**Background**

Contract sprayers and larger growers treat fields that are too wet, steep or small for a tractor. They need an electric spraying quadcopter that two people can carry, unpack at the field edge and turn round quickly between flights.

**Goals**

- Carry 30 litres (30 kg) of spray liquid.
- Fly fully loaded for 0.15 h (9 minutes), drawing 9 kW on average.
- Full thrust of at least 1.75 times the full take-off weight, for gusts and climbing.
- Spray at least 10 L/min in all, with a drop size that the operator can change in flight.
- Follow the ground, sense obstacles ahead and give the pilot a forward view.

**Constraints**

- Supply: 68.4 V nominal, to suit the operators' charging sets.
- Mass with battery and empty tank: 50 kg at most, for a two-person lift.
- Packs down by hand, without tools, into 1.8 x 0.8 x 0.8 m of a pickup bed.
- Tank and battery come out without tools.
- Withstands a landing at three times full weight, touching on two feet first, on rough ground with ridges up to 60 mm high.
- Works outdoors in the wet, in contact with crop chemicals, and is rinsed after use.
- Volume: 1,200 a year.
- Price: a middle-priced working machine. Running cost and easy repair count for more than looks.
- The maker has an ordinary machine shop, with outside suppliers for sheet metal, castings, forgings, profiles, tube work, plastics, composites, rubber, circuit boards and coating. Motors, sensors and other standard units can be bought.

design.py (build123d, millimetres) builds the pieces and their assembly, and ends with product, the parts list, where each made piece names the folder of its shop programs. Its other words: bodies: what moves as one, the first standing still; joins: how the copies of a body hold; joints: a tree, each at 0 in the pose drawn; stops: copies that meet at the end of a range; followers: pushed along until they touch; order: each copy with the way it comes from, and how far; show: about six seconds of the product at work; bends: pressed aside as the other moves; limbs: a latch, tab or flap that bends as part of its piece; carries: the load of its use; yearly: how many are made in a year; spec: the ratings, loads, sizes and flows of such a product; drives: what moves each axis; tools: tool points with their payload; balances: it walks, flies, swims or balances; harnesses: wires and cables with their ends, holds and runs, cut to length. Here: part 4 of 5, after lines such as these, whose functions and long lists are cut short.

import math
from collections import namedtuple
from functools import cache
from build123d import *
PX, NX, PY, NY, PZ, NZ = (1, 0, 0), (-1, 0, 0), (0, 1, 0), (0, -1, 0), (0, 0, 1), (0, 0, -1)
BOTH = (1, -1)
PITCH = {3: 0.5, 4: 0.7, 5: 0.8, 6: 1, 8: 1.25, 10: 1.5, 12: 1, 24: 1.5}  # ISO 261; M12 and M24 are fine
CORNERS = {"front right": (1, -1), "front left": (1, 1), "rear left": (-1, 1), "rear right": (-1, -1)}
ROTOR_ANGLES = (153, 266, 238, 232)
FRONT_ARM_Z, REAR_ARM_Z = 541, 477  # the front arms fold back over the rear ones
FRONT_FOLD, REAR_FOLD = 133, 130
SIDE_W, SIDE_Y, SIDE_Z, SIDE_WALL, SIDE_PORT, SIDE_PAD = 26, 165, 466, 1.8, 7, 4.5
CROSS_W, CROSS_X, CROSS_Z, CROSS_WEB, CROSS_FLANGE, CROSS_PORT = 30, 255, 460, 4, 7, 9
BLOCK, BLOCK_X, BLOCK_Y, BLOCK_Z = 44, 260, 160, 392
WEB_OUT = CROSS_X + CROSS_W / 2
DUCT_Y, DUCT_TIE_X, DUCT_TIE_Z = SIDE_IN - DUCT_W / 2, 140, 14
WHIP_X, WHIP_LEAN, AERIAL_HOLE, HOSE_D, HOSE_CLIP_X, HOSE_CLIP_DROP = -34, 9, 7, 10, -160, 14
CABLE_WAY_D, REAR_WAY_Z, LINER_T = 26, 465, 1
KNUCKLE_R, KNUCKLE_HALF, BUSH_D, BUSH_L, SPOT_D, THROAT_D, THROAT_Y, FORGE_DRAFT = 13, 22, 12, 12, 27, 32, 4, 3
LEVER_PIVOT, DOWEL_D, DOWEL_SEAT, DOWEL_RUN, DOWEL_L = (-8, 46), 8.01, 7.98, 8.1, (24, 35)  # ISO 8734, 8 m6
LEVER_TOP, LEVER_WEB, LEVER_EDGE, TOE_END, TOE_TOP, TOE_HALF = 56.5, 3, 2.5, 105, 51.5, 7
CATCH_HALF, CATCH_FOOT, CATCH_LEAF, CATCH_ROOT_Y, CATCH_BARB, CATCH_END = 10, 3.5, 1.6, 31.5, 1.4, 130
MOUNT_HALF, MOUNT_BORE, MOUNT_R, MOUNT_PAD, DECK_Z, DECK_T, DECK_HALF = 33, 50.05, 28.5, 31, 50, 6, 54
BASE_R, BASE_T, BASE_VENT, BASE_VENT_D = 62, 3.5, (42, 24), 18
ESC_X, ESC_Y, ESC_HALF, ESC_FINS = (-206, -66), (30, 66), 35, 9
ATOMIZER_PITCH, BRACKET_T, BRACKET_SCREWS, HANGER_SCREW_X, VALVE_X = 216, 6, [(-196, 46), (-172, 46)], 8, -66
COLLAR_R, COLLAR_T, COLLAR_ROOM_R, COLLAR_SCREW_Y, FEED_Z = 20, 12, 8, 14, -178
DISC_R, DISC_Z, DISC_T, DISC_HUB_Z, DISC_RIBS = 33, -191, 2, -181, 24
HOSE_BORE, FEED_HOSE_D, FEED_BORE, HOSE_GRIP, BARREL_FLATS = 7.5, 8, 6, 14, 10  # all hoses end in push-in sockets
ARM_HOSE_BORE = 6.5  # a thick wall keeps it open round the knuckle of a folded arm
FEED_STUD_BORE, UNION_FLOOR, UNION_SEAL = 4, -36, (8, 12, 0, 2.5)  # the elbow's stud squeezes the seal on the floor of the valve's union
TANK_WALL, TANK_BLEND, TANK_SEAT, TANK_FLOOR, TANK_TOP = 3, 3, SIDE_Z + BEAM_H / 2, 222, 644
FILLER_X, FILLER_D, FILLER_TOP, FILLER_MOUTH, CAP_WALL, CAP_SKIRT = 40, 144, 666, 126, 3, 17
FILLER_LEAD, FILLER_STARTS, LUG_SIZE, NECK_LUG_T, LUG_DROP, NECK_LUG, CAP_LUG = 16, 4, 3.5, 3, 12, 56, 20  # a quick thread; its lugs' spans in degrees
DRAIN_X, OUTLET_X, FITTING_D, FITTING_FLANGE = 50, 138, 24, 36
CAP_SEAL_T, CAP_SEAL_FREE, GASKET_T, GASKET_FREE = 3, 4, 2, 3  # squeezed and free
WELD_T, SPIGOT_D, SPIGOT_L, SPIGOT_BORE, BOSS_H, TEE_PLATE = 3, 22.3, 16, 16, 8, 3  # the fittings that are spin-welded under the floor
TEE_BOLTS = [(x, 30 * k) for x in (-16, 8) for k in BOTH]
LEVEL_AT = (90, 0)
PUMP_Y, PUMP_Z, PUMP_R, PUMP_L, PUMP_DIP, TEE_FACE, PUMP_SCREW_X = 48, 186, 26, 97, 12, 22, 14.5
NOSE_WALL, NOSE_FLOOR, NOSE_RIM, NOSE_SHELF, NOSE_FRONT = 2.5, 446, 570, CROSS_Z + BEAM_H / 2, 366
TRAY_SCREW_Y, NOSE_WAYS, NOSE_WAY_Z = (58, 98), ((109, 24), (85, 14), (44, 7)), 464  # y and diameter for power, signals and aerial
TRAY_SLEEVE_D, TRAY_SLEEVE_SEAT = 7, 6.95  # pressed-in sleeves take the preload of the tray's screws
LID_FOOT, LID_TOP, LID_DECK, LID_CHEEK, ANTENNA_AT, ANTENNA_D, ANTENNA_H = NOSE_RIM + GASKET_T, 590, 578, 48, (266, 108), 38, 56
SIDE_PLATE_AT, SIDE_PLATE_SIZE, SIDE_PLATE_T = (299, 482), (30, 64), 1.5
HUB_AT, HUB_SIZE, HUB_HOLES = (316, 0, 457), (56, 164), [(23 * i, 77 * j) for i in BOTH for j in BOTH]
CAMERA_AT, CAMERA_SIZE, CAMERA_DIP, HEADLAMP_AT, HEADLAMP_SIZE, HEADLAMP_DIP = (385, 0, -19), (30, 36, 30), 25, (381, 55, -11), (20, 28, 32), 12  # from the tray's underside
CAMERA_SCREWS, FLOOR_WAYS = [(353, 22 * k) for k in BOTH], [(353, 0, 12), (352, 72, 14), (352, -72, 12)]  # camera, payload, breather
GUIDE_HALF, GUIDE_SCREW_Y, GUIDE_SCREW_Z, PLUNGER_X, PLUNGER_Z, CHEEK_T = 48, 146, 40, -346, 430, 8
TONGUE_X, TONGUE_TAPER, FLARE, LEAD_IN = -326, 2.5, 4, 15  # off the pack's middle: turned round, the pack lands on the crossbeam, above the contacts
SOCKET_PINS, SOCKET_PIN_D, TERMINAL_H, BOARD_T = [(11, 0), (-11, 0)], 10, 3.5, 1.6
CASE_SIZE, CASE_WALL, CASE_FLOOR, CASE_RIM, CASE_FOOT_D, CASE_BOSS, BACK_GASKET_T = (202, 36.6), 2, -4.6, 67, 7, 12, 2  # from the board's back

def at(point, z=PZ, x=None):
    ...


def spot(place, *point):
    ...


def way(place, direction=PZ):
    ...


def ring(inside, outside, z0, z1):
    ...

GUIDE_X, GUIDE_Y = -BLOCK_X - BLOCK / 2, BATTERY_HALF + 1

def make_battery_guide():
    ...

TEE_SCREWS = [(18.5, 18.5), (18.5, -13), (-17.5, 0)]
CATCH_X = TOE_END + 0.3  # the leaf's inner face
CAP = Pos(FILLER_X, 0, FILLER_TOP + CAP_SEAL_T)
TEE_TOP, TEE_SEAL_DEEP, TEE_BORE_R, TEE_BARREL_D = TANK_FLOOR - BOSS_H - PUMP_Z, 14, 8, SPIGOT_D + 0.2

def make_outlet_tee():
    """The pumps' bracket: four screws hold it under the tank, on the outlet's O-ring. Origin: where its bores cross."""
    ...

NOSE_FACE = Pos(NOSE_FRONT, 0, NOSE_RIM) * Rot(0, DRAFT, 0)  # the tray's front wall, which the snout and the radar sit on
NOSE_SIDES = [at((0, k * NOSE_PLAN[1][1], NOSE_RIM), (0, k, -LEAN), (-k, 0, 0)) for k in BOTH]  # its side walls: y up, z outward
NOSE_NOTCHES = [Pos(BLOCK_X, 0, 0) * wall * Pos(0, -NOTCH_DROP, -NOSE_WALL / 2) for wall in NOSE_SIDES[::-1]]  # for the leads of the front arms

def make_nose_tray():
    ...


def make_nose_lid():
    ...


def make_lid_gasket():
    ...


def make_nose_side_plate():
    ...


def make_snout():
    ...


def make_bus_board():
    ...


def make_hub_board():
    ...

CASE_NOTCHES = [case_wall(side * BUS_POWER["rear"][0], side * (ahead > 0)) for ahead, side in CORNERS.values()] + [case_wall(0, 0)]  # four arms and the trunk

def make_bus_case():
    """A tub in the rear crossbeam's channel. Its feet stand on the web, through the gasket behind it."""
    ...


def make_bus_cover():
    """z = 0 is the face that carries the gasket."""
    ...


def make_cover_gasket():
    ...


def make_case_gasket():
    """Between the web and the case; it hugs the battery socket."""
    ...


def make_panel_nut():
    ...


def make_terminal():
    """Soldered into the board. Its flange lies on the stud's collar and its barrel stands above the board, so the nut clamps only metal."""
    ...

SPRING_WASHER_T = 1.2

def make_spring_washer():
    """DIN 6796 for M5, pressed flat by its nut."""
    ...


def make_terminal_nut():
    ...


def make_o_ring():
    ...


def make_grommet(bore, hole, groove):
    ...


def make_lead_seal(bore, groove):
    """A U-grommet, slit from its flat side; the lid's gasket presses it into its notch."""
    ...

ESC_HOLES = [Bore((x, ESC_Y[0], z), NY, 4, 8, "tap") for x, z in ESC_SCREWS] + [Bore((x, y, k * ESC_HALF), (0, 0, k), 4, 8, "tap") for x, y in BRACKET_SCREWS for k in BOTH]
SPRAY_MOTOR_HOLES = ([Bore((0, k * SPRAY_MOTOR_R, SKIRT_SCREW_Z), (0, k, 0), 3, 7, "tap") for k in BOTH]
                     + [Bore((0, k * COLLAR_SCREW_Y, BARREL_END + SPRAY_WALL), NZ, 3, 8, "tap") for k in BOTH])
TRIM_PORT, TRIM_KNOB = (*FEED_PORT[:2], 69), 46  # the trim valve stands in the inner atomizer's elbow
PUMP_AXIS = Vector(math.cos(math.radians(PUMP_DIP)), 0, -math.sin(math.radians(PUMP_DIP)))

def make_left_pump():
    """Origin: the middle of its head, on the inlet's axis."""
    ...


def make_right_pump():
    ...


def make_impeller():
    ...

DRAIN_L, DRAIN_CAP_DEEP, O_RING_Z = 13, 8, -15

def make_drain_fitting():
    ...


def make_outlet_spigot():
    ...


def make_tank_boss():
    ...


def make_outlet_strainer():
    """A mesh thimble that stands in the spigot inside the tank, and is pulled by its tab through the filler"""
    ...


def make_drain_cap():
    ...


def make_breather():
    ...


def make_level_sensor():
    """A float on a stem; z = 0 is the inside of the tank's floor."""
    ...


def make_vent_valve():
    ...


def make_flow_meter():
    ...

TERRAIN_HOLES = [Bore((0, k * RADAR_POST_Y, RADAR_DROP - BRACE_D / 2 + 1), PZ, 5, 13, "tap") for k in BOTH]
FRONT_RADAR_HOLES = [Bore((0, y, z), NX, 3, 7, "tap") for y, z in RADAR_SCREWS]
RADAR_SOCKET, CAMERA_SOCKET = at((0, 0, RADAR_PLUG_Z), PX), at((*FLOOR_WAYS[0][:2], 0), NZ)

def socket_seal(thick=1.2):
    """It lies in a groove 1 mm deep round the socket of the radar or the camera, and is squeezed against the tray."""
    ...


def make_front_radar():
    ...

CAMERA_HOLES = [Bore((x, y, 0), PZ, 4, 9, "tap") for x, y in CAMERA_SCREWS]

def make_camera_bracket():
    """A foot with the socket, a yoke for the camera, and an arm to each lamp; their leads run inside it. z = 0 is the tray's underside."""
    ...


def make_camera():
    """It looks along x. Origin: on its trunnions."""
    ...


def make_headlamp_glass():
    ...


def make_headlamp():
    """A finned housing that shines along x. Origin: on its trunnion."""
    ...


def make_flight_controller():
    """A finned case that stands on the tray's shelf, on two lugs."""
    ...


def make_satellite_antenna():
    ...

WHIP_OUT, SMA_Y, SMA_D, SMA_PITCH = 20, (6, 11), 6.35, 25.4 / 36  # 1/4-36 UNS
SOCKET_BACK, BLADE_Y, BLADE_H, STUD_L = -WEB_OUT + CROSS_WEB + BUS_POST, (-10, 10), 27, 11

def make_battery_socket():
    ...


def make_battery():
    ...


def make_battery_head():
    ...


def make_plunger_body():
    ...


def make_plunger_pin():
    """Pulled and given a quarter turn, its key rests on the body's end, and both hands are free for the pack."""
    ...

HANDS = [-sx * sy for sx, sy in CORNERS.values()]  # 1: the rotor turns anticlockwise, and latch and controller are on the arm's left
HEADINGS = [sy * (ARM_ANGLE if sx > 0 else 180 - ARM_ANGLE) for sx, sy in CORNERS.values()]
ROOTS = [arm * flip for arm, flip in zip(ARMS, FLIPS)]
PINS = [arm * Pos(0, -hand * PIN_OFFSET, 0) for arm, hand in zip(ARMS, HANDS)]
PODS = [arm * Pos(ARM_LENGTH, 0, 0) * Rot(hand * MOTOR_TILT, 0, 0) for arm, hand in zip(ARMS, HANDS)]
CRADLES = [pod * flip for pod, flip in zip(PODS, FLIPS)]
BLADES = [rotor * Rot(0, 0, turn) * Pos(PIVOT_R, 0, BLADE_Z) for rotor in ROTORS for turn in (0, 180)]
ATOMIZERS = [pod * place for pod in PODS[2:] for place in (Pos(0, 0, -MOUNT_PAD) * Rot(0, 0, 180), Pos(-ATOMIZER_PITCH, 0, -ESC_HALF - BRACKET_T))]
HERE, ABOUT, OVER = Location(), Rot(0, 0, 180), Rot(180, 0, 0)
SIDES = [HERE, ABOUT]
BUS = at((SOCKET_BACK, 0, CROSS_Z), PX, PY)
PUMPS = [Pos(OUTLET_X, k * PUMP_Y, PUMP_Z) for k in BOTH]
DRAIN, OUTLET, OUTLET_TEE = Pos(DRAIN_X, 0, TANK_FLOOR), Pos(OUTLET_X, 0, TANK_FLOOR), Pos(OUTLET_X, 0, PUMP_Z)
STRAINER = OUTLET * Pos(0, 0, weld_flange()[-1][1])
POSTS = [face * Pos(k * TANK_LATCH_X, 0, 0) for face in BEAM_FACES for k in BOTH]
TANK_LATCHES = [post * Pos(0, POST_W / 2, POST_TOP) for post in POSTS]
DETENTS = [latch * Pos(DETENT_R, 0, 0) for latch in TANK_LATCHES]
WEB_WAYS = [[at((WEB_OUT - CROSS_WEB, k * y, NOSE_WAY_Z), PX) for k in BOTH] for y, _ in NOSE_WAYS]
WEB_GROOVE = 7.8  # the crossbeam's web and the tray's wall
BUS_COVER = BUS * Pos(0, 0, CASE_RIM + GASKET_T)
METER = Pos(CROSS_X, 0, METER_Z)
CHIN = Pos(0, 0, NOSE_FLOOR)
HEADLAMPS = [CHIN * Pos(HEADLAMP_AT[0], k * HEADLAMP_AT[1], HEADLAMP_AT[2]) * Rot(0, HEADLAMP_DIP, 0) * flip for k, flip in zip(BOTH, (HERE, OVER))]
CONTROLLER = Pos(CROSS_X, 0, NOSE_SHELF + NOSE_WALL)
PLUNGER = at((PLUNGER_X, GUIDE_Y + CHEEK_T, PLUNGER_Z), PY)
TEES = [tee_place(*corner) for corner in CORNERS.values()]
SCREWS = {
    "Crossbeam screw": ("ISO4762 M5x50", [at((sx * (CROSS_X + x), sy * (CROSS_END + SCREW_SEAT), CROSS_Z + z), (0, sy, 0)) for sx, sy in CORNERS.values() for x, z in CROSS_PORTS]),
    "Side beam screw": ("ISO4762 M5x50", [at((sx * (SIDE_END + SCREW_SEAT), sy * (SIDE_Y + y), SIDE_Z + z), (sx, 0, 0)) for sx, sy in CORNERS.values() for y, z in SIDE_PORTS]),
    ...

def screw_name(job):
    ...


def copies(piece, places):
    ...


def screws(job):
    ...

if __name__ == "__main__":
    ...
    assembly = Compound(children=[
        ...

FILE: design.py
        CAP * ring(FILLER_MOUTH - 3, FILLER_D - 6, -CAP_SEAL_FREE, 0),  # Filler seal-1
        CAP * make_vent_valve(),  # Vent valve-1
        DRAIN * make_drain_fitting(),  # Drain fitting-1
        DRAIN * Pos(0, 0, -DRAIN_L) * make_drain_cap(),  # Drain cap-1
        OUTLET * make_outlet_spigot(),  # Outlet spigot-1
        OUTLET * Pos(0, 0, O_RING_Z) * make_o_ring(),  # Outlet O-ring-1
        *copies(make_tank_boss(), [OUTLET * Pos(x, y, 0) for x, y in TEE_BOLTS]),  # Tank boss
        OUTLET_TEE * make_outlet_tee(),  # Outlet tee-1
        STRAINER * make_outlet_strainer(),  # Outlet strainer-1
        *copies(ring(2 * TEE_BORE_R, 23, 0, 1.2), [at((OUTLET_X, k * TEE_FACE, PUMP_Z), (0, k, 0)) for k in BOTH]),  # Pump seal
        PUMPS[0] * make_left_pump(),  # Left pump-1
        PUMPS[1] * make_right_pump(),  # Right pump-1
        *copies(make_impeller(), [pump * at((0, 0, 0), PUMP_AXIS) for pump in PUMPS]),  # Pump impeller
        Pos(*LEVEL_AT, TANK_FLOOR + TANK_WALL) * make_level_sensor(),  # Level sensor-1
        at((*LEVEL_AT, TANK_FLOOR), NZ) * make_panel_nut(),  # Level sensor nut-1
        METER * make_flow_meter(),  # Flow meter-1
        HERE * make_nose_tray(),  # Nose tray-1
        *copies(ring(5.3, TRAY_SLEEVE_D, 0, NOSE_WALL), [Pos(CROSS_X, k * y, NOSE_SHELF) for k in BOTH for y in TRAY_SCREW_Y]),  # Tray sleeve
        *copies(make_grommet(11, NOSE_WAYS[0][1], WEB_GROOVE), WEB_WAYS[0][::-1]),  # Power grommet
        WEB_WAYS[1][0] * make_grommet(7.5, NOSE_WAYS[1][1], WEB_GROOVE),  # Signal grommet-1
        WEB_WAYS[1][1] * make_grommet(4, NOSE_WAYS[1][1], WEB_GROOVE),  # Radar grommet-1
        *copies(make_grommet(1.8, NOSE_WAYS[2][1], WEB_GROOVE), WEB_WAYS[2]),  # Coax grommet
        *copies(make_lead_seal(11, NOSE_WALL), NOSE_NOTCHES),  # Nose lead grommet
        Pos(*FLOOR_WAYS[2][:2], NOSE_FLOOR) * make_breather(),  # Breather-1
        *copies(make_nose_side_plate(), [Pos(SIDE_PLATE_AT[0], 0, 0) * wall * Pos(0, SIDE_PLATE_AT[1] - NOSE_RIM, 0) for wall in NOSE_SIDES]),  # Nose side plate
        Pos(0, 0, LID_FOOT - GASKET_FREE) * make_lid_gasket(),  # Lid gasket-1
        Pos(*FLOOR_WAYS[1][:2], NOSE_FLOOR) * make_grommet(6, FLOOR_WAYS[1][2], NOSE_WALL),  # Payload grommet-1
        HERE * make_nose_lid(),  # Nose lid-1
        NOSE_FACE * make_snout(),  # Snout-1
        NOSE_FACE * make_front_radar(),  # Front radar-1
        CHIN * make_camera_bracket(),  # Camera bracket-1
        CHIN * Pos(CAMERA_AT) * Rot(0, CAMERA_DIP, 0) * make_camera(),  # Camera-1
        *copies(make_headlamp(), HEADLAMPS),  # Headlamp
        *copies(make_headlamp_glass(), HEADLAMPS),  # Headlamp glass
        *copies(socket_seal(), [CHIN * CAMERA_SOCKET, NOSE_FACE * RADAR_SOCKET]),  # Socket seal
        CONTROLLER * make_flight_controller(),  # Flight controller-1
        Pos(HUB_AT) * make_hub_board(),  # Hub board-1
        *copies(make_satellite_antenna(), [Pos(ANTENNA_AT[0], k * ANTENNA_AT[1], LID_DECK) for k in BOTH]),  # Satellite antenna
        *copies(make_panel_nut(), [at((ANTENNA_AT[0], k * ANTENNA_AT[1], LID_DECK - NOSE_WALL), NZ) for k in BOTH]),  # Antenna nut
        Pos(0, 0, CROSS_Z) * make_battery_socket(),  # Battery socket-1
        BUS * Pos(0, 0, CASE_FLOOR - BACK_GASKET_T) * make_case_gasket(),  # Case gasket-1
        BUS * make_bus_case(),  # Bus case-1
        BUS * make_bus_board(),  # Bus board-1
        *copies(make_terminal(), [BUS * Pos(*pin, 0) for pin in SOCKET_PINS]),  # Board terminal
        *copies(make_spring_washer(), [BUS * Pos(*pin, TERMINAL_H) for pin in SOCKET_PINS]),  # Terminal spring washer
        *copies(make_terminal_nut(), [BUS * Pos(*pin, TERMINAL_H + SPRING_WASHER_T) for pin in SOCKET_PINS]),  # Terminal nut
        *copies(make_lead_seal(11, CASE_WALL), [BUS * place for place in CASE_NOTCHES[:4]]),  # Case lead grommet
        BUS * CASE_NOTCHES[4] * make_lead_seal(7.5, CASE_WALL),  # Trunk grommet-1
        BUS_COVER * Pos(0, 0, -GASKET_FREE) * make_cover_gasket(),  # Cover gasket-1
        BUS_COVER * make_bus_cover(),  # Bus cover-1
        *copies(make_battery_guide(), [Pos(GUIDE_X, GUIDE_Y, CROSS_Z), Pos(GUIDE_X, -GUIDE_Y, CROSS_Z) * OVER]),  # Battery guide
        PLUNGER * make_plunger_body(),  # Battery latch body-1
        PLUNGER * make_plunger_pin(),  # Battery latch pin-1
        HERE * make_battery(),  # Battery-1
        HERE * make_battery_head(),  # Battery head-1
        *screws("Crossbeam screw"),  # Crossbeam screw, thread lock
        *screws("Side beam screw"),  # Side beam screw, thread lock
        *screws("Leg screw"),  # Leg screw, thread lock
        *screws("Brace screw"),  # Brace screw
        *screws("Terrain radar screw"),  # Terrain radar screw
        *screws("Duct screw"),  # Duct screw
        *screws("Holder screw"),  # Holder screw, thread lock
        *screws("Clip screw"),  # Clip screw, thread lock
        *screws("Tank latch screw"),  # Tank latch screw, thread lock
        *screws("Guide screw"),  # Guide screw, thread lock
        *screws("Socket screw"),  # Socket screw, thread lock
        *screws("Bus board screw"),  # Bus board screw, thread lock
        *screws("Bus cover screw"),  # Bus cover screw
        *screws("Latch screw"),  # Latch screw, thread lock
        *screws("Mount clamp screw"),  # Mount clamp screw, thread lock
        *screws("Mount lock screw"),  # Mount lock screw, thread lock
        *screws("Motor screw"),  # Motor screw, thread lock
        *screws("Pod screw"),  # Pod screw, thread lock
        *screws("Pod tie screw"),  # Pod tie screw
        *screws("Controller screw"),  # Controller screw, thread lock
        *screws("Hub screw"),  # Hub screw, thread lock
        *screws("Bracket screw"),  # Bracket screw, thread lock
        *screws("Hanger screw"),  # Hanger screw, thread lock
        *screws("Skirt screw"),  # Skirt screw, thread lock
        *screws("Collar screw"),  # Collar screw, thread lock
        *screws("Driver screw"),  # Driver screw
        *screws("Tee screw"),  # Tee screw, thread lock
        *screws("Pump screw"),  # Pump screw
        *screws("Meter screw"),  # Meter screw, thread lock
        *screws("Tray screw"),  # Tray screw
        *screws("Flight controller screw"),  # Flight controller screw
        *screws("Hub board screw"),  # Hub board screw
        *screws("Snout screw"),  # Snout screw
        *screws("Front radar screw"),  # Front radar screw
        *screws("Camera screw"),  # Camera screw
        *screws("Lid screw"),  # Lid screw
    ])


# ---- Pieces

BLACK_METAL, BLACK, OLIVE, BLUE, STEEL = "#26292a paint", "black plastic", "#3b3c33 plastic", "#2a4a9e plastic", "stainless steel"
PROFILE, ALLOY, CAST, NYLON = "aluminium 6063-T6", "aluminium 6061-T6", "aluminium A380", "PA6-GF30"


def thread(male, d, start, end, pitch=None):
    return {"male": male, "d": d, "pitch": pitch or PITCH[d], "from": list(start), "to": list(end)}


def tapped(holes):
    return [thread(False, h.d, h.at, Vector(h.at) - Vector(h.out) * h.depth) for h in holes if h.kind == "tap"]


def unit(name, material, finish, grams, **more):
    return {"bought": name, "material": material, "finish": finish, "grams": grams, **more}


MADE = {
    "Front crossbeam": (PROFILE, BLACK_METAL), "Rear crossbeam": (PROFILE, BLACK_METAL), "Side beam": (PROFILE, BLACK_METAL),
    **{f"{corner.capitalize()} corner": (ALLOY, BLACK_METAL) for corner in CORNERS},
    "Arm holder": ("TPU", BLACK),  # Shore 74 D: softer jaws let a folded arm go
    "Cable duct": ("PVC", BLACK), "Tank latch": ("aluminium 5052-H32", BLACK_METAL), "Battery guide": (PROFILE, BLACK_METAL),
    "Skid": ("aluminium 6082-T6", "#2c3027 paint"),  # bent before it is hardened
    "Front brace": (PROFILE, "#2c3027 paint"), "Rear brace": (PROFILE, "#2c3027 paint"),
    "Brace clamp A": (NYLON, OLIVE), "Brace clamp B": (NYLON, OLIVE), "Arm root": (ALLOY, "#4a4636 paint"), "Hinge pin": ("stainless steel 420", STEEL),
    "Latch lever": (CAST, "#8a8672 paint"), "Latch tappet": ("stainless steel 420", STEEL), "Latch catch": ("acetal (POM)", BLACK),
    "Controller cradle": (NYLON, BLACK), "Motor mount": (ALLOY, BLACK_METAL), "Left pod half": (NYLON, OLIVE), "Right pod half": (NYLON, OLIVE),
    "Motor base": (CAST, BLACK_METAL), "Motor bell": (CAST, "#33362f paint"), "Motor shaft": ("stainless steel 420", STEEL),
    "Bearing spacer": (ALLOY, "aluminium"), "Bearing cover": (ALLOY, "aluminium"), "Clamp plate": (ALLOY, BLACK_METAL),
    "CCW blade": ("PA6-CF30", BLACK), "CW blade": ("PA6-CF30", BLACK),
    "Atomizer bracket": (ALLOY, BLACK_METAL), "Atomizer hanger": (NYLON, OLIVE), "Atomizer barrel": (NYLON, "dark grey plastic"),
    "Feed collar": ("acetal (POM)", OLIVE), "Spray disc": ("acetal (POM)", "#e8e6d6 plastic"),
    "Tank": ("HDPE", "#e6cfa0 plastic"), "Filler cap": ("PP", BLACK), "Outlet tee": ("PP", BLACK),
    "Nose tray": ("ASA", "#d9bf92 plastic"), "Nose lid": ("ASA", BLUE), "Snout": ("ASA", BLUE),
    "Bus board": ("FR4", "green plastic"), "Hub board": ("FR4", "green plastic"), "Bus case": ("PBT-GF30 V0", BLACK), "Bus cover": ("PBT-GF30 V0", BLACK),
    "Tank latch post": (PROFILE, BLACK_METAL), "Nose side plate": ("PC", BLACK),
    **{f"{name} gasket": ("foam", "black rubber") for name in ("Lid", "Cover", "Case")},  # closed-cell EPDM, self-adhesive
}
MOTOR = "frameless brushless outrunner motor 11222, 36 slots, 42 poles, 48 KV, 68 V, sensorless, 14 N m rated, 27 N m peak"
ESC = "potted FOC speed controller 18S, 60 A, 150 A for 3 s, CAN with isolated PWM backup, IPX6, with position lamp and fused outputs for atomizers and valve"
SPRAY_MOTOR = "sealed brushless motor 3520, 68 V, 120 W, 15000 rpm, IP67"
PUMP = "magnetically coupled impeller pump with brushless motor and driver, 68 V, 110 W, 8 L/min at 1.5 bar"
BATTERY = "lithium battery pack 18S, 68.4 V, 30 Ah, 450 A for 10 s, IP65, with protection board, thermistors, fuse and switch"
PLUNGER_NAME = "index plunger M10, pin 5, travel 6, with rest position"
BEARING = "sealed ball bearing 6003-2RS C3, 17 x 35 x 10"
PILOT_CAMERA = "pilot camera with two lamps on a bracket, 12 V 2.5 W, IP67"
TRIM_VALVE = "plug-in flow control valve, 8 mm stem and socket"
DETENT = "press-in spring ball plunger 4 x 5, stainless, 6 N"
BOUGHT = {
    "Antenna base": unit("SMA aerial base with M6 stud and lead", "brass", STEEL, 6,
                         threads=[thread(True, 6, (0, 0, 0), (0, -6, 0)), thread(True, SMA_D, (0, SMA_Y[0] - 1, 0), (0, SMA_Y[1], 0), SMA_PITCH)]),
    "Radio antenna": unit("whip antenna 2.4 GHz, right-angle SMA plug with union nut", "ASA", BLACK, 21, threads=[thread(False, SMA_D, *((0, y, 0) for y in SMA_Y), SMA_PITCH)]),
    "Detent body": unit(DETENT, STEEL, STEEL, 0.3), "Detent ball": unit(DETENT, STEEL, STEEL, 0.1),
    "Tank latch pivot, thread lock": unit("shoulder screw DIN 923 M5 x 4", STEEL, STEEL, 4, threads=[thread(True, 5, (0, 0, 0), (0, 0, -7))]),
    **{f"{name} liner": unit(f"nylon cable bush {size}", "PA6", BLACK, grams) for name, size, grams in (("Front corner", "24 x 26 x 15", 1.3), ("Rear corner", "24 x 26 x 51.5", 4.6), ("Root", "30 x 32 x 24", 2.6))},
    "Arm guard": unit("rubber sleeve 50 x 0.7 x 36", "rubber EPDM", "#4a4636 plastic", 5),
    "Slot grommet": unit("rubber edge grommet for a slot 58 x 22 in a 2 mm wall", "rubber EPDM", "black rubber", 1.2),
    "Terrain radar": unit("terrain radar 24 GHz, 12 V 2 W, CAN with terminator, IP67", "ASA", "#454b42 plastic", 240, threads=tapped(TERRAIN_HOLES)),
    "Disc nut": {"bought": "ISO10511 M4"}, "Pod nut": {"bought": "ISO10511 M3"},
    "Hinge bush": unit("wrapped composite bush 10 x 12 x 12", "bronze", "bronze", 3),
    "Hinge circlip": {"bought": "DIN6799 8"},
    **{name: unit(f"hardened dowel pin ISO 8734 8 m6 x {length}, stainless C1", "stainless steel 420", STEEL, round(0.39 * length, 1)) for name, length in zip(("Latch pivot", "Latch cross pin"), DOWEL_L)},
    "Latch disc springs": unit("four disc springs DIN 2093 18 x 8.2 x 1 in series, 6 free, 1230 N at 4.8, zinc flake coated", "spring steel", "zinc steel", 6.3),
    "Tappet circlip": {"bought": "DIN6799 6"},
    "CCW arm tube": unit("roll-wrapped carbon fibre tube 50 x 46 x 700, drilled", "carbon fibre", "#544b35 plastic", 320),
    "CW arm tube": unit("roll-wrapped carbon fibre tube 50 x 46 x 700, drilled opposite hand", "carbon fibre", "#544b35 plastic", 320),
    "Speed controller": unit(ESC, "aluminium", "#5b5d58 paint", 430, threads=tapped(ESC_HOLES)), "Position lamp": unit(ESC, "PC", "#e8e0dc plastic", 4),
    "Band clamp": unit("stepless band clamp 54.5 x 9, closes to 51.3, stainless", STEEL, "blackened steel", 10, flexible=True),
    "Motor stator": unit(MOTOR, "electrical steel", "copper", 960), "Motor rotor": unit(MOTOR, "steel", "steel", 400),
    "Bearing outer ring": unit(BEARING, "bearing steel 100Cr6", "steel", 26), "Bearing inner ring": unit(BEARING, "bearing steel 100Cr6", "steel", 14),
    "Wave washer": unit("wave spring washer 17.3 x 22.3 x 0.3, 80 N at 1.5 high", "stainless spring steel 301", STEEL, 0.4, flexible=True),
    "Shaft shim": unit("shim ring 17 x 22.5 x 0.5", STEEL, STEEL, 0.7),  # picked in steps of 0.1 to take up the end play
    "Shaft circlip": unit("shaft circlip DIN 471 17 x 1", STEEL, STEEL, 1, flexible=True),
    "Hub spacer": unit("aluminium round spacer M5 x 18, plain, outside 10", ALLOY, BLACK_METAL, 2.7),
    "Blade bush": unit("plain bronze bush 8 x 14 x 16, DIN 1850", "bronze", "bronze", 14),
    "Blade washer": unit("ptfe thrust washer 8.2 x 28 x 1", "PTFE", "white plastic", 1.2),
    "Blade bolt": unit("shoulder screw 8 x 25, M6, ISO 7379, 12.9, zinc flake coated", "alloy steel 12.9", "zinc steel", 17, threads=[thread(True, 6, (0, 0, 0), (0, 0, -11))]),
    "Blade nut": unit("flange lock nut DIN 6926 M6, nylon insert", "zinc steel", "zinc steel", 3.5, threads=[thread(False, 6, (0, 0, 0), (0, 0, 7))]),
    "Atomizer motor": unit(SPRAY_MOTOR, "aluminium", "aluminium", 176, threads=tapped(SPRAY_MOTOR_HOLES)),
    "Atomizer motor shaft": unit(SPRAY_MOTOR, STEEL, STEEL, 14, threads=[thread(True, 4, (0, 0, DISC_Z + 1), (0, 0, DISC_Z - 7))]),
    "Feed elbow": unit("push-in swivel elbow M8 for 8 mm hose", "PP", BLACK, 5, threads=[thread(True, 8, (COLLAR_R, 0, FEED_Z), (COLLAR_R - 7, 0, FEED_Z))]),
    "Atomizer driver": unit("potted brushless motor driver 18S, 5 A", "aluminium", "#4a4636 paint", 60),
    "Bulkhead elbow": unit("push-in bulkhead elbow M12 x 1 for 10 mm hose", "PP", BLACK, 7, threads=[thread(True, 12, (VALVE_X, 0, -22), (VALVE_X, 0, -34))]),
    "Spray valve": unit("solenoid valve 12 V 4 W, normally closed, 7.5 mm seat, union inlet and two push-in outlets for 8 mm hose", "PP", "#6b4a30 plastic", 85,
                        threads=[thread(False, 12, (VALVE_X, 0, -25), (VALVE_X, 0, UNION_FLOOR))]),
    "Union seal": unit("flat sealing ring 8 x 12 x 2.5", "rubber EPDM", "black rubber", 0.2),
    "Trim valve": unit(TRIM_VALVE, "PP", "#c8583a plastic", 7), "Trim valve cap": unit(TRIM_VALVE, "PP", BLACK, 2),
    "Lead boot": unit("glue-lined strain relief boot 7 x 34", "rubber EPDM", "#a8442a plastic", 2),
    "Filler seal": unit("closed-cell EPDM foam ring 123 x 138 x 4, 25 kPa at 25 %", "foam", "black rubber", 2),
    "Vent valve": unit("snap-in tank vent valve for a 12 mm hole", "rubber EPDM", "black rubber", 9),
    "Drain fitting": unit("spin-weld tank fitting M24 x 1.5", "HDPE", BLACK, 5, threads=[thread(True, FITTING_D, (0, 0, -WELD_T), (0, 0, -DRAIN_L))]),
    "Drain cap": unit("screw cap M24 x 1.5 with sealing liner", "PP", BLACK, 7, threads=[thread(False, FITTING_D, (0, 0, DRAIN_CAP_DEEP), (0, 0, 0))]),
    "Outlet spigot": unit("spin-weld tank spigot with O-ring groove", "HDPE", BLACK, 5), "Outlet O-ring": unit("O-ring 19 x 2", "rubber FKM", "black rubber", 0.4),
    "Tank boss": unit("spin-weld boss with a blind brass insert M4", "HDPE", BLACK, 2, threads=[thread(False, 4, (0, 0, -BOSS_H), (0, 0, -1))]),
    "Outlet strainer": unit("push-in tank strainer 16 mm, 50 mesh", "PP", BLACK, 5),
    **{f"{name} grommet": unit(f"split grommet {size}", "rubber EPDM", "black rubber", grams) for name, size, grams in (
        ("Power", "11 x 24", 5.5), ("Signal", "7.5 x 14", 1.8), ("Radar", "4 x 14", 2.2), ("Coax", "1.8 x 7", 0.6), ("Payload", "6 x 14", 1.2), ("Aerial", "4 x 7", 0.4))},
    **{f"{name} grommet": unit(f"slit U-grommet 20 wide, {size}", "rubber EPDM", "black rubber", 2.6) for name, size in (
        ("Nose lead", "bore 11, wall 2.5"), ("Case lead", "bore 11, wall 2"), ("Trunk", "bore 7.5, wall 2"))},
    "Tray sleeve": unit("press-in compression limiter sleeve M5, 5.3 x 7 x 2.5", STEEL, STEEL, 0.3),
    "Breather": unit("snap-in membrane vent for a 12 mm hole, IP67", "TPE", BLACK, 1.5),
    "Socket seal": unit("flat sealing ring 15 x 20 x 1.2", "rubber EPDM", "black rubber", 0.2),
    "Hose clip": unit("P-clip 10 mm, nylon", "PA6", BLACK, 1.6),
    "Pump seal": unit("flat sealing ring 16 x 23 x 1.2", "rubber EPDM", "black rubber", 0.3),
    "Left pump": unit(PUMP, "PP", "#4a4238 plastic", 365), "Right pump": unit(PUMP, "PP", "#4a4238 plastic", 365), "Pump impeller": unit(PUMP, "PP", BLACK, 4),
    "Level sensor": unit("float level sensor M10 with seal and M8 socket", "PP", "white plastic", 18, threads=[thread(True, 10, (0, 0, 0), (0, 0, -11))]),
    **{name: unit("panel nut M10, nylon", "PA6", BLACK, 0.5, threads=[thread(False, 10, (0, 0, 0), (0, 0, 4))]) for name in ("Level sensor nut", "Antenna nut")},
    "Flow meter": unit("two-channel electromagnetic flow meter 12 V, 12 L/min, push-in ports for 10 mm hose, M8 socket", "PP", BLACK, 90),
    "Front radar": unit("obstacle radar 77 GHz, 12 V 2 W, CAN, IP67", "ASA", "#38302a plastic", 220, threads=tapped(FRONT_RADAR_HOLES)),
    "Camera bracket": unit(PILOT_CAMERA, "aluminium", BLACK_METAL, 50, threads=tapped(CAMERA_HOLES)), "Camera": unit(PILOT_CAMERA, "ASA", "#4a4238 plastic", 36),
    "Headlamp": unit(PILOT_CAMERA, "aluminium", "#4a4636 paint", 20), "Headlamp glass": unit(PILOT_CAMERA, "PC", "#e8e6d6 plastic", 2),
    "Flight controller": unit("flight controller with damped IMUs, compass, RTK receiver, radio, two CAN ports and PWM outputs, 12 V 3 W", "aluminium", "dark grey paint", 170),
    "Satellite antenna": unit("RTK helix antenna with M10 stud, seal and lead", "ASA", "#55564a plastic", 35, threads=[thread(True, 10, (0, 0, 0), (0, 0, -9))]),
    "Battery socket": unit("anti-spark blade connector 100 V 300 A, 450 A for 10 s, for boards, with M5 studs and sprung CAN contacts", "PBT-GF30 V0", BLACK, 110,
                           threads=[thread(True, 5, (SOCKET_BACK, *pin), (SOCKET_BACK + STUD_L, *pin)) for pin in SOCKET_PINS]),
    "Board terminal": unit("solder-in terminal bush for M5, tinned copper", "copper", "copper", 2.7),
    "Terminal spring washer": unit("conical spring washer DIN 6796 M5", "spring steel", "zinc steel", 0.7), "Terminal nut": {"bought": "ISO4032 M5"},
    "Battery latch body": unit(PLUNGER_NAME, STEEL, STEEL, 9, threads=[thread(True, 10, (0, 0, 0), (0, 0, -CHEEK_T))]), "Battery latch pin": unit(PLUNGER_NAME, STEEL, BLACK, 10),
    "Battery": unit(BATTERY, "PC-ABS", "#3f3d2c plastic", 8700), "Battery head": unit(BATTERY, "PC-ABS", BLUE, 4600),
    **{screw_name(job): {"bought": size, "material": "stainless steel 304", "finish": "blackened steel"} for job, (size, _) in SCREWS.items()},
}
PIECES = {name: {"folder": name.lower().replace(" ", "_"), "material": material, "finish": finish} for name, (material, finish) in MADE.items()} | BOUGHT


# ---- Bodies, joints and joins

def nth(piece, k, each=1):
    """The copies of a piece that belong to the kth arm, blade or atomizer."""
    return [f"{piece}-{k * each + i + 1}" for i in range(each)]


def one(piece, k):
    return f"{piece}-{k + 1}"


def kit(k, counts):
    return [copy for piece, each in counts.items() for copy in nth(screw_name(piece), k, each)]


def tube_of(k):
    return one("CW arm tube" if k % 2 else "CCW arm tube", k // 2)


def blade_of(b):
    return one(f"{'CW' if b // 2 % 2 else 'CCW'} blade", b // 4 * 2 + b % 2)


def hinge(name, on, place, point=(0, 0, 0), axis=PZ, **more):
    return {"name": name, "type": "hinge", "on": on, "moves": name, "at": spot(place, *point), "axis": way(place, axis), **more}


ARM_KIT = {"Arm root": 1, "Root liner": 1, "Arm guard": 1, "Slot grommet": 1, "Hinge bush": 2, "Latch tappet": 1, "Latch disc springs": 1, "Tappet circlip": 1, "Latch catch": 1,
           "Latch screw": 2, "Controller cradle": 1, "Speed controller": 1, "Position lamp": 1, "Controller screw": 4,
           "Band clamp": 2, "Motor mount": 1, "Mount clamp screw": 2, "Mount lock screw": 1, "Motor screw": 4, "Left pod half": 1, "Right pod half": 1, "Pod screw": 2,
           "Pod tie screw": 2, "Pod nut": 2, "Motor base": 1, "Motor stator": 1, "Bearing outer ring": 2, "Bearing spacer": 1, "Bearing cover": 1}
SPRAY_KIT = {"Atomizer bracket": 1, "Bracket screw": 2, "Bulkhead elbow": 1, "Union seal": 1, "Spray valve": 1, "Trim valve": 1, "Trim valve cap": 1, "Lead boot": 1, "Atomizer hanger": 2, "Atomizer motor": 2, "Atomizer barrel": 2,
             "Feed collar": 2, "Feed elbow": 2, "Atomizer driver": 2, "Hanger screw": 4, "Skirt screw": 4, "Collar screw": 4, "Driver screw": 4}

ROTOR_KIT = {"Motor bell": 1, "Motor rotor": 1, "Motor shaft": 1, "Wave washer": 1, "Shaft shim": 1, "Shaft circlip": 1, "Bearing inner ring": 2, "Clamp plate": 2, "Hub spacer": 4, "Hub screw": 4,
             "Blade washer": 4, "Blade bolt": 2, "Blade nut": 2}
PACK, PUMP_NAMES = ["Battery-1", "Battery head-1"], ["Left pump-1", "Right pump-1"]
BLADE_STOWED, BLADE_SWING, CATCH_OPEN, LEVER_OPEN = 85, 113, 5.5, 51.5


def stow(corner, turn):
    k = list(CORNERS).index(corner)
    return {f"{corner} catch": CATCH_OPEN, f"{corner} latch": LEVER_OPEN, f"{corner} rotor": (turn - ROTOR_ANGLES[k] + HEADINGS[k]) % 360,
            f"{corner} blade 1": BLADE_STOWED, f"{corner} blade 2": -BLADE_STOWED}


BODIES = {"frame": ["Front crossbeam-1"], "battery": PACK, "battery latch": ["Battery latch pin-1"], "filler cap": ["Filler cap-1", "Filler seal-1", "Vent valve-1"]}
JOINTS, DRIVES, STOPS, BENDS, FOLLOWERS, LIMBS = [], [], [], [], [], []
JOINS = [["Vent valve-1", "Filler cap-1", "snap"], ["Filler seal-1", "Filler cap-1", "press"], ["Breather-1", "Nose tray-1", "snap"], ["Outlet strainer-1", "Outlet spigot-1", "press"],
         ["Lid gasket-1", "Nose lid-1", "glue"], ["Cover gasket-1", "Bus cover-1", "glue"], ["Case gasket-1", "Bus case-1", "glue"],
         *[[plate, "Nose tray-1", "glue"] for plate in nth("Nose side plate", 0, 2)], *[[bush, "Bus board-1", "solder"] for bush in nth("Board terminal", 0, 2)],
         *[[fitting, "Tank-1", "weld"] for fitting in ["Drain fitting-1", "Outlet spigot-1", *nth("Tank boss", 0, 4)]], *[["Tank-1", beam, "rests"] for beam in nth("Side beam", 0, 2)],
         *[[sleeve, "Nose tray-1", "press"] for sleeve in nth("Tray sleeve", 0, 4)],
         [*PACK, "glue"]]  # one bought pack, which its maker closes and seals
for n, corner in enumerate(CORNERS):
    arm, hand, front = f"{corner} arm", HANDS[n], n < 2
    BODIES |= {arm: kit(n, ARM_KIT) + [tube_of(n)] + ([] if front else kit(n - 2, SPRAY_KIT)),
               f"{corner} latch": kit(n, {"Latch lever": 1, "Latch pivot": 1, "Latch cross pin": 1}), f"{corner} rotor": kit(n, ROTOR_KIT)}
    # A latch opens thus: a thumb presses the catch's pad, and the lever lifts until its heel meets the corner block.
    # The arms of a side fold with their latches open and their blades laid along them, the front arm first
    side = corner.split()[1]
    stowed = stow(f"front {side}", 90) | stow(f"rear {side}", 270) | ({} if front else {f"front {side} arm": FRONT_FOLD})
    block = f"{corner.capitalize()} corner-1"
    JOINTS += [hinge(arm, "frame", PINS[n], axis=(0, 0, -hand), range=[0, FRONT_FOLD if front else REAR_FOLD], after=stowed, holds_by=[one("Latch tappet", n), one("Latch cross pin", n)]),
               hinge(f"{corner} latch", "frame", ROOTS[n], (*LEVER_PIVOT, 0), range=[0, LEVER_OPEN], after={f"{corner} catch": CATCH_OPEN},
                     holds_by=[one("Latch catch", n), one("Latch lever", n)]),
               hinge(f"{corner} rotor", arm, PODS[n])]
    LIMBS.append({"name": f"{corner} catch", "of": one("Latch catch", n), "box": [[CATCH_X - 3, CATCH_ROOT_Y + 1, -CATCH_HALF - 1], [CATCH_END + 1, LEVER_TOP + 1, CATCH_HALF + 1]],
                  "at": spot(ROOTS[n], CATCH_X + CATCH_LEAF / 2, CATCH_ROOT_Y + 1, 0), "axis": way(ROOTS[n], NZ), "range": [0, CATCH_OPEN]})
    STOPS += [{"joint": arm, "at": 0, "between": [one("Arm root", n), block]}, {"joint": f"{corner} latch", "at": 0, "between": [one("Latch lever", n), one("Arm root", n)]},
              {"joint": f"{corner} latch", "at": LEVER_OPEN, "between": [one("Latch lever", n), block]}]
    JOINS += [[one(pin, n), one("Latch lever", n), "press"] for pin in ("Latch pivot", "Latch cross pin")]
    BENDS.append([one("Arm holder", side == "right"), one("Arm guard", n)])
    DRIVES.append({"joint": f"{corner} rotor", "by": [one("Motor stator", n), one("Motor rotor", n)], "rated": 14, "peak": 27, "speed": 2600 * 6})
    for b in (2 * n, 2 * n + 1):
        BODIES[f"{corner} blade {b % 2 + 1}"] = [blade_of(b), one("Blade bush", b)]
        JOINS.append([blade_of(b), one("Blade bush", b), "overmould"])
        JOINTS.append(hinge(f"{corner} blade {b % 2 + 1}", f"{corner} rotor", BLADES[b], range=[-BLADE_SWING, BLADE_SWING], holds_by=[one("Blade washer", 2 * b), blade_of(b)]))
    JOINS += [[tube_of(n), one("Arm root", n), "glue"], [one("Motor mount", n), tube_of(n), "clamp"], [one("Motor stator", n), one("Motor base", n), "glue"],
              [one("Motor rotor", n), one("Motor bell", n), "glue"], [one("Motor shaft", n), one("Motor bell", n), "press"]]
    JOINS += [[copy, one(seat, n), "press"] for piece, seat in (("Hinge bush", "Arm root"), ("Bearing outer ring", "Motor base")) for copy in nth(piece, n, 2)]
    JOINS += [[inner, one("Motor shaft", n), "glue"] for inner in nth("Bearing inner ring", n, 2)]
    JOINS += [[band, held, "clamp"] for band in nth("Band clamp", n, 2) for held in (tube_of(n), one("Controller cradle", n))]
    JOINS += [[one("Root liner", n), one("Arm root", n), "press"], [one(f"{corner.split()[0].capitalize()} corner liner", n % 2), block, "press"],
              [one("Arm guard", n), tube_of(n), "glue"], [one("Slot grommet", n), tube_of(n), "snap"]]
    JOINS += [[one(f"Brace clamp {half}", n), held, "clamp"] for half in "AB" for held in (one("Skid", CORNERS[corner][1] < 0), "Front brace-1" if front else "Rear brace-1")]
for n, (latch, detent) in enumerate(zip(TANK_LATCHES, DETENTS)):
    swing, ball, pair = f"tank latch {n + 1}", f"detent {n + 1}", [one("Detent ball", n), one("Tank latch", n)]
    BODIES |= {ball: pair[:1], swing: pair[1:]}
    JOINTS += [hinge(swing, "frame", latch, holds_by=pair), {"name": ball, "type": "slide", "on": "frame", "moves": ball, "at": spot(detent, 0, 0, 0), "axis": PZ, "range": [-0.75, 0]}]
    FOLLOWERS.append({"joint": ball, "between": pair, "toward": 1})
    JOINS.append([one("Detent body", n), one("Tank latch post", n), "press"])
JOINS += [join for n in (0, 1) for join in ([one("Trim valve", n), one("Feed elbow", 2 * n + 1), "press"], [one("Lead boot", n), one("Atomizer driver", 2 * n + 1), "glue"])]
DISCS = [f"{side} {where} atomizer" for side in ("left", "right") for where in ("outer", "inner")]
for n, disc_name in enumerate(DISCS):
    BODIES[disc_name] = kit(n, {"Atomizer motor shaft": 1, "Spray disc": 1, "Disc nut": 1})
    JOINTS.append(hinge(disc_name, f"rear {disc_name.split()[0]} arm", ATOMIZERS[n]))
    DRIVES.append({"joint": disc_name, "by": [one("Atomizer motor", n), one("Atomizer motor shaft", n)], "rated": 0.07, "peak": 0.18, "speed": 15000 * 6})
for n, pump_name in enumerate(("left pump", "right pump")):
    BODIES[pump_name] = nth("Pump impeller", n)
    JOINTS.append(hinge(pump_name, "frame", PUMPS[n], axis=PUMP_AXIS))
    DRIVES.append({"joint": pump_name, "by": [PUMP_NAMES[n], one("Pump impeller", n)], "rated": 0.1, "peak": 0.2, "speed": 9000 * 6})
JOINTS += [{"name": "battery latch", "type": "slide", "on": "frame", "moves": "battery latch", "at": spot(PLUNGER, 0, 0, 0), "axis": PY, "range": [0, 6]},
           {"name": "battery", "type": "slide", "on": "frame", "moves": "battery", "at": (TONGUE_X, 0, CROSS_Z), "axis": PZ, "range": [0, 240], "comes_out": True, "after": {"battery latch": 6},
            "holds_by": ["Battery latch pin-1", "Battery head-1"]},
           {"name": "filler cap", "type": "screw", "on": "frame", "moves": "filler cap", "at": spot(CAP, 0, 0, 0), "axis": PZ, "pitch": FILLER_LEAD, "range": [0, 45], "comes_out": True}]
STOPS.append({"joint": "battery", "at": 0, "between": ["Battery head-1", "Battery guide-1"]})


# ---- Order of assembly

def put(names, direction=None, travel=40, place=HERE):
    step = {"put": [names] if isinstance(names, str) else names}
    return step | {"from": way(place, direction), "travel": travel} if direction else step


def drive_in(job, k=0, each=None):
    """Screws of one job that point the same way go in together."""
    size, places = SCREWS[job]
    each, ways = each or len(places), {}
    for name, place in zip(nth(screw_name(job), k, each), places[k * each:]):
        ways.setdefault(tuple(round(v, 6) for v in way(place)), []).append(name)
    return [put(names, direction, float(size.split("x")[1]) + 5) for direction, names in ways.items()]


def group(name, steps, direction, travel, place=HERE):
    return [{"group": name, "steps": steps}, put("@" + name, direction, travel, place)]


def motor_steps(k):
    pod = PODS[k]
    bearings = [kit(2 * k + i, {"Bearing outer ring": 1, "Bearing inner ring": 1}) for i in (0, 1)]
    bell = [put(one("Motor bell", k)), put(one("Motor rotor", k), NZ, 40, pod), put(one("Motor shaft", k), PZ, 70, pod)]
    return [put(one("Motor base", k)), put(bearings[1], NZ, 50, pod), put(one("Bearing spacer", k), NZ, 40, pod), put(bearings[0], NZ, 25, pod),
            put(one("Motor stator", k), PZ, 40, pod), put(one("Wave washer", k), PZ, 12, pod), *group(f"bell {k + 1}", bell, PZ, 55, pod), put(one("Shaft shim", k), NZ, 12, pod),
            put(one("Shaft circlip", k), NZ, 12, pod), put(one("Bearing cover", k), NZ, 12, pod), put(one("Motor mount", k), NZ, 12, pod), *drive_in("Motor screw", k, 4)]


def atomizer_steps(j):
    place = ATOMIZERS[j]
    hanger = [put(one("Atomizer hanger", j)), put(one("Atomizer driver", j), PX, 20, place), *drive_in("Driver screw", j, 2)]
    return [*group(f"hanger {j + 1}", hanger, NZ, 30, place), *drive_in("Hanger screw", j, 2),
            put(kit(j, {"Atomizer motor": 1, "Atomizer motor shaft": 1}), NZ, 25, place), *drive_in("Skirt screw", j, 2),
            put(one("Atomizer barrel", j), NZ, 85, place), put(one("Feed collar", j), NZ, 35, place), *drive_in("Collar screw", j, 2),
            put(one("Feed elbow", j), PX, 25, place), put(one("Spray disc", j), NZ, 25, place), put(one("Disc nut", j), NZ, 12, place)]


def arm_steps(k):
    pod, root, cradle, rear = PODS[k], ROOTS[k], CRADLES[k], k >= 2
    controller = [put(kit(k, {"Speed controller": 1, "Position lamp": 1})), put(one("Controller cradle", k), NY, 45, cradle), *drive_in("Controller screw", k, 4)]
    steps = [put(one("Arm root", k)), put(one("Hinge bush", 2 * k), PZ, 25), put(one("Hinge bush", 2 * k + 1), NZ, 25), put(one("Root liner", k), NX, 40, root),
             put(tube_of(k), PX, 100, root), put(one("Arm guard", k), PX, 510, root), put(one("Slot grommet", k), PY, 15, cradle),
             *group(f"tappet {k + 1}", [put(one("Latch tappet", k)), put(one("Latch disc springs", k), NX, 25, root)], PX, 25, root), put(one("Tappet circlip", k), PY, 15, root),
             put(one("Latch catch", k), PY, 20, root), *drive_in("Latch screw", k, 2),
             {"put": nth("Latch lever", k), "path": [tuple(Vector(way(root, out)) * far) for out, far in ((NX, CATCH_BARB + 0.3), (PY, 35))]}, put(one("Latch cross pin", k), PZ, 40)]
    if rear:
        steps += [{"group": f"hose {k + 1}", "steps": [put(one("Bulkhead elbow", k - 2))]},
                  {"put": [f"@hose {k + 1}"], "path": [tuple(Vector(way(pod, out)) * far) for out, far in ((PZ, 17), (PX, 130))]}]
    steps += [*group(f"motor {k + 1}", motor_steps(k), PX, 110, pod), *drive_in("Mount lock screw", k, 1), *drive_in("Mount clamp screw", k, 2),
              put(one("Left pod half", k), PY, 80, pod), put(one("Right pod half", k), NY, 80, pod), *drive_in("Pod screw", k, 2),
              *drive_in("Pod tie screw", k, 2), put(nth("Pod nut", k, 2), NY, 70, pod),
              *group(f"controller {k + 1}", controller, PY, 30, cradle), {"put": nth("Band clamp", k, 2), "in_place": "wound"}]  # open bands, laid round and pinched shut
    if rear:
        steps += [*group(f"valve {k + 1}", [put(one("Spray valve", k - 2)), put(one("Union seal", k - 2), PZ, 15, pod)], NZ, 25, pod),
                  put(one("Atomizer bracket", k - 2), NZ, 20, pod), *drive_in("Bracket screw", k - 2, 2),
                  *atomizer_steps(2 * k - 4), *atomizer_steps(2 * k - 3), put(one("Lead boot", k - 2), PX, 10, pod),
                  put(kit(k - 2, {"Trim valve": 1, "Trim valve cap": 1}), TRIM_PORT[1], HOSE_GRIP + 2, ATOMIZERS[2 * k - 3])]
    return [*group(f"arm {k + 1}", steps, PX, 60, root), put(one("Hinge pin", k), PZ, 75), put(one("Hinge circlip", k), PX, 14, PINS[k]), put(one("Latch pivot", k), PZ, 40)]


def rotor_steps(k):
    """A rotor is built and set on the bench, and goes on and off with its four hub screws."""
    pod, pair = PODS[k], (2 * k, 2 * k + 1)
    rotor = [put(one("Clamp plate", 2 * k)), put(nth("Blade bolt", k, 2), NZ, 45, pod), put([one("Blade washer", 2 * b) for b in pair], PZ, 40, pod),
             *[step for b in pair for step in group(f"blade {b + 1}", [put(one("Blade bush", b)), put(blade_of(b), PZ, 40, pod)], PZ, 45, pod)],
             put([one("Blade washer", 2 * b + 1) for b in pair], PZ, 25, pod), put(nth("Hub spacer", k, 4), PZ, 25, pod),
             put(one("Clamp plate", 2 * k + 1), PZ, 25, pod), put(nth("Blade nut", k, 2), PZ, 20, pod)]
    return [*group(f"rotor {k + 1}", rotor, PZ, 20, pod), *drive_in("Hub screw", k, 4)]


def tank_latch_steps(k):
    return group(f"tank latch {k + 1}", [put(one("Tank latch post", k)), put(kit(k, {"Detent body": 1, "Detent ball": 1}), PZ, 10), put(one("Tank latch", k), PZ, 10),
                                        put(one("Tank latch pivot, thread lock", k), PZ, 15)], PY, 30, POSTS[k])


def brace_steps(k):
    return [put(one("Brace clamp A", k), PZ, 25, TEES[k]), put(one("Brace clamp B", k), NZ, 25, TEES[k]), *drive_in("Brace screw", k, len(TEE_SCREWS))]


ORDER = [
    put("Front crossbeam-1"), put("Front right corner-1", NY), put("Front left corner-1", PY), *drive_in("Crossbeam screw", 0, 8),
    put("Front corner liner-1", NY, 50), put("Front corner liner-2", PY, 50),
    *[step for k in (0, 1) for step in group(f"side {k + 1}", [put(one("Side beam", k)), put(one("Aerial grommet", k), NY, 15, SIDES[k]), put(one("Cable duct", k), NY, 20, SIDES[k]), *drive_in("Duct screw", k, 2)], NX, 30)],
    *drive_in("Side beam screw", 0, 8),
    *group("tail", [put("Rear crossbeam-1"),
                    *[step for k, side in enumerate(("left", "right"))
                      for step in group(f"{side} corner", [put(f"Rear {side} corner-1"), put(one("Rear corner liner", k), NY, 60, SIDES[k])], PY, 40, SIDES[k])],
                    *drive_in("Crossbeam screw", 1, 8), put("Battery socket-1", NX), *drive_in("Socket screw"),
                    *group("bus case", [put("Bus case-1"), put("Case gasket-1", NX)], PX, 40),
                    *group("bus board", [put("Bus board-1"), put(nth("Board terminal", 0, 2), NX)], PX, 70), *drive_in("Bus board screw"),
                    put(nth("Terminal spring washer", 0, 2), PX, 70), put(nth("Terminal nut", 0, 2), PX, 70),
                    put(nth("Case lead grommet", 0, 4) + ["Trunk grommet-1"], PX)], NX, 80),
    *drive_in("Side beam screw", 1, 8), put(nth("Battery guide", 0, 2), NX), *drive_in("Guide screw"), put(["Battery latch body-1", "Battery latch pin-1"], PY, 20),
    put(nth("Skid", 0, 2), NZ, 45), *drive_in("Leg screw"), put("Front brace-1", PX), put("Rear brace-1", NX), *[step for k in range(4) for step in brace_steps(k)],
    put("Terrain radar-1", NZ, 20), *drive_in("Terrain radar screw"),
    *[put(one("Arm holder", k), PY, 30, SIDES[k]) for k in (0, 1)], *drive_in("Holder screw"),
    *[put(one(piece, k), PY, 30, SIDES[k]) for k in (0, 1) for piece in ("Antenna base", "Radio antenna")],
    put("Flow meter-1", NZ), *drive_in("Meter screw"),
    *group("nose", [put("Nose tray-1"), put(nth("Tray sleeve", 0, 4), NZ, 10), put("Breather-1", NZ, 10), put("Nose side plate-1", PY, 10), put("Nose side plate-2", NY, 10),
                    *[put(one("Nose lead grommet", k), PY, 35, place) for k, place in enumerate(NOSE_NOTCHES)],
                    put("Socket seal-1", NZ), put(kit(0, {"Camera bracket": 1, "Camera": 1, "Headlamp": 2, "Headlamp glass": 2}), NZ), *drive_in("Camera screw"),
                    put("Socket seal-2", PX), put("Front radar-1", PX, 50, NOSE_FACE), *drive_in("Front radar screw"),
                    put("Snout-1", PX, 80, NOSE_FACE), *drive_in("Snout screw"), put("Hub board-1", PZ, 140), *drive_in("Hub board screw")], PZ, 150),
    *drive_in("Tray screw"), put("Flight controller-1", PZ, 100), *drive_in("Flight controller screw"),
    *[step for k in range(4) for step in arm_steps(k)], put(nth("Power grommet", 0, 2) + nth("Coax grommet", 0, 2) + ["Signal grommet-1", "Radar grommet-1"], PX, 12),
    *group("bus cover", [put("Bus cover-1"), put("Cover gasket-1", NX)], PX, 20), *drive_in("Bus cover screw"),
    *[put(one("Hose clip", k), PY, 20, SIDES[k]) for k in (0, 1)], *drive_in("Clip screw"),
    {"group": "tank", "steps": [put("Tank-1"), put(["Drain fitting-1", "Outlet spigot-1", *nth("Tank boss", 0, 4)], NZ, 10), put("Drain cap-1", NZ, 20),
                                put("Level sensor-1", PZ, 470), put("Level sensor nut-1", NZ, 25), put("Outlet O-ring-1", NZ, 10), put("Outlet tee-1", NZ, 25), *drive_in("Tee screw"),
                                {"put": ["Outlet strainer-1"], "path": [(0, 0, 120), (FILLER_X - OUTLET_X, 0, 0), (0, 0, 350)]},
                                *[put(copy, (0, j, 0), 20) for k, j in enumerate(BOTH) for copy in (one("Pump seal", k), [PUMP_NAMES[k], one("Pump impeller", k)])], *drive_in("Pump screw")]},
    put("@tank", PZ, 450), *[step for k in range(4) for step in tank_latch_steps(k)], *drive_in("Tank latch screw"), put("Payload grommet-1", PZ, 10),
    *group("lid", [put("Nose lid-1"), put("Lid gasket-1", NZ, 60), put(nth("Satellite antenna", 0, 2), PZ, 25), put(nth("Antenna nut", 0, 2), NZ, 25)], PZ, 60), *drive_in("Lid screw"),
    {"group": "cap", "steps": [put("Filler cap-1"), put("Filler seal-1", NZ, 25), put("Vent valve-1", PZ, 20)]},
    {"put": ["@cap"], "path": [(0, 0, FILLER_LEAD / 8), (0, 0, 30)], "lead": FILLER_LEAD, "at": spot(CAP, 0, 0, 0)},
    *[step for k in range(4) for step in rotor_steps(k)],
    put(PACK, PZ, 320) | {"aside": {"Battery latch pin-1": [0, 6, 0]}},
]


# ---- Wiring and hoses
# Rails: VBAT, 68.4 V from the battery, 130 A in the hover and 360 A for seconds at full thrust, shared out by the bus board
#        VFLIGHT (fuse 1 A) feeds a 12 V converter that serves the flight controller alone (0.25 A)
#        VSENSOR (fuse 1 A) feeds a second one for radars, camera and flow meter (0.65 A), each behind a resettable fuse; through a diode it backs the first up
#        VPUMP_L and VPUMP_R (fuses 4 A) feed one pump each (1.6 A, 3.7 A at the most); +3V3 stays on the hub board
# Rotor motors: a speed controller each (Phases), fed by its Arm harness; they have no brake or encoder. Each is commanded over CAN, with a PWM line as backup
# CAN, 500 kbit/s: the motors' bus is the Trunk, ended by 120 ohms on each board, with two stubs under 0.9 m at each end. Radars and the hub's controller have CAN2 to themselves
# Atomizer motors: a driver each (Atomizer), fed with the valve from the rear speed controllers' fused outputs (Spray)
# Pumps, flow meter and level sensor: hub board J5 (Payload, Tank). Camera: video through the hub board
# Stop: the pilot's stop command reaches all drivers, and they stop if CAN and PWM both fall silent; the battery's switch cuts VBAT
# Where a bundle passes a grommet of the nose or the bus case, glue-lined shrink sleeve makes it round and watertight

def end(on, by, place, point, out, **more):
    return {"on": on, "by": by, "at": spot(place, *point), "out": way(place, out), **more}


def on_board(board, ref):
    return {"board": f"{board} board-1", "ref": ref}


def led(place, points, hand=1):
    return [list(spot(place, x, hand * y, z)) for x, y, z in points]


def pin_to_pin(size, *cores):
    return [[net, f"a.{k}", f"b.{k}", f"{size} {colour}", amps] for k, (net, colour, amps) in enumerate(cores, 1)]


def link(name, after, a, b, length, points, cover=None, **more):
    """A harness of one run."""
    run = {"via": ["a", length, *points, "b"]} | ({"cover": cover} if cover else {})
    return {"name": name, "after": after, "ends": {"a": a, "b": b}, "runs": [run], **more}


def sleeved(*via):
    return {"via": list(via), "cover": "sleeve"}


def hose_end(on, place, port, hand=1):
    """A hose is pushed home to the floor of its socket."""
    root, out, length = port
    floor = root + out * (length - HOSE_GRIP)
    return end(on, "fitting", place, (floor.X, hand * floor.Y, floor.Z), (out.X, hand * out.Y, out.Z))


def hose(d, bore):
    return [{"kind": f"black PU hose, {bore} mm bore", "d": d, "from": "a", "to": "b"}]


def two_pairs(start, finish, *cores):
    """cores: net, pin, pin and amps of the two twisted pairs, and of the screen's drain wire if it has a pin."""
    return [{"kind": "2x2x0.14 screened twisted pair cable", "d": 4, "from": start, "to": finish,
             "cores": [[net, str(a), str(b), colour, amps] for (net, a, b, amps), colour in zip(cores, ("yellow", "green", "white", "brown", "screen"))]}]


def arm_signals(k):
    return "CANH", "CANL", f"PWM{k + 1}", "GND", "GND"


def gripped(grommet, place):
    return {"by": grommet, "at": spot(place, 0, 0, 0), "along": way(place)}


def duct_ties(side, z):
    return {name: {"tie": one("Cable duct", side < 0), "at": [k * DUCT_TIE_X, side * DUCT_Y, SIDE_Z + z], "along": PX} for name, k in (("in", -1), ("out", 1))}


def through_web(grommet, y):
    return {"nose": {"by": grommet, "at": [WEB_OUT, y, NOSE_WAY_Z], "along": PX, "after": grommet}}


HOSE, ARM_HOSE, FEED_HOSE = hose(HOSE_D, HOSE_BORE), hose(HOSE_D, ARM_HOSE_BORE), hose(FEED_HOSE_D, FEED_BORE)
POWER_PAIR = (("VBAT", "red", 32), ("GND", "black", 32))
POWER_WAY_Y, SIGNAL_WAY_Y, COAX_WAY_Y = (y for y, _ in NOSE_WAYS)
HARNESSES = []
for n, (corner, (ahead, side)) in enumerate(CORNERS.items()):
    esc, hand = one("Speed controller", n), HANDS[n]
    throat, to_esc = led(ROOTS[n], [(10, THROAT_Y, 0)]), led(CRADLES[n], [(-290, 6, 0), (-244, 23, 0), (-222, 36, 0)])
    outlet, case = on_board("Bus", f"J{n + 2}"), gripped(one("Case lead grommet", n), BUS * CASE_NOTCHES[n])
    if ahead > 0:  # a front arm parts at a plug pair in the nose; the slack for its fold lies coiled in its tube
        pair = {"by": "XT90", "at": (304, side * 110, 510), "row": PY}
        HARNESSES.append({
            "name": f"Feed, {corner}", "after": "Flight controller screw-1", "ends": {"a": outlet, "b": pair | {"out": NZ, "mates": f"Arm, {corner}.power"}},
            "holds": {"case": case} | duct_ties(side, -DUCT_TIE_Z) | through_web(one("Power grommet", n), side * POWER_WAY_Y),
            "runs": [["a", 40, "case", 96, *led(HERE, [(-193, 133, 455)], side), "in"], {"via": ["in", 2 * DUCT_TIE_X + 1, "out"], "in": one("Cable duct", side < 0)},
                     {"via": ["out", 140, "nose"], "cover": "braid"}, ["nose", 49, "b"]],
            "wires": pin_to_pin("AWG8 silicone", *POWER_PAIR)})
        coil = led(ROOTS[n], [(60 + 36 * k, 14 * math.cos(k * math.pi / 2), 14 * math.sin(k * math.pi / 2)) for k in range(9)])
        ends = {"power": pair | {"out": PZ, "mates": f"Feed, {corner}.b"}, "signal": on_board("Hub", f"J{n + 6}")}
        wall = gripped(one("Nose lead grommet", n), NOSE_NOTCHES[n])
        runs = [["power", 75, *led(HERE, [(285, 106, 553)], side), "wall"], ["signal", 175, *led(HERE, [(312, 68, 525), (274, 92, 550)], side), "wall"],
                {"via": ["wall", 632, *led(HERE, [(BLOCK_X, 182, FRONT_ARM_Z)], side), *throat, *coil, *to_esc, "esc"], "cover": "braid"}]
    else:  # a rear arm parts at the bus board; its slack hangs in a drip loop under the case
        loop = led(HERE, [(-207, 54, 412), (-211, 84, 398), (-220, 112, 418), (-230, 118, 450), (-252, 126, 464), (-258, 145, REAR_WAY_Z), (-BLOCK_X, 182, REAR_WAY_Z + 2)], side)
        ends, wall = {"power": outlet, "signal": on_board("Bus", f"J{n + 4}")}, case
        runs = [["power", 40, "wall"], ["signal", 66, "wall"], {"via": ["wall", 765, *loop, *throat, *led(CRADLES[n], [(-630, 0, 0), (-450, 0, 0)]), *to_esc, "esc"], "cover": "braid"}]
    HARNESSES.append({
        "name": f"Arm, {corner}", "after": one("Hinge circlip", n), "holds": {"wall": wall}, "runs": runs,
        "ends": ends | {"esc": end(esc, "lead", CRADLES[n], (ESC_X[0], 39, 0), NX, row=way(CRADLES[n]))},
        "wires": [[net, f"power.{k}", f"esc.{k}", f"AWG8 silicone {colour}", amps] for k, (net, colour, amps) in enumerate(POWER_PAIR, 1)],
        "cables": two_pairs("signal", "esc", *[(net, k, k + 2, 0.05) for k, net in enumerate(arm_signals(n), 1)])})
    HARNESSES.append(link(f"Phases, {corner}", one("Pod nut", 2 * n), end(esc, "bullet", PODS[n], (ESC_X[1], hand * 42, 19), PX, row=way(PODS[n]), pitch=7, amps=80, mm2=6),  # 5.5 mm gold bullets
                          end(one("Motor stator", n), "lead", PODS[n], (-BASE_VENT[0], hand * BASE_VENT[1], DECK_Z), NZ), 58, led(PODS[n], [(-34, 36, 26)], hand),
                          wires=pin_to_pin("AWG10 silicone", ("U", "blue", 42), ("V", "yellow", 42), ("W", "orange", 42))))
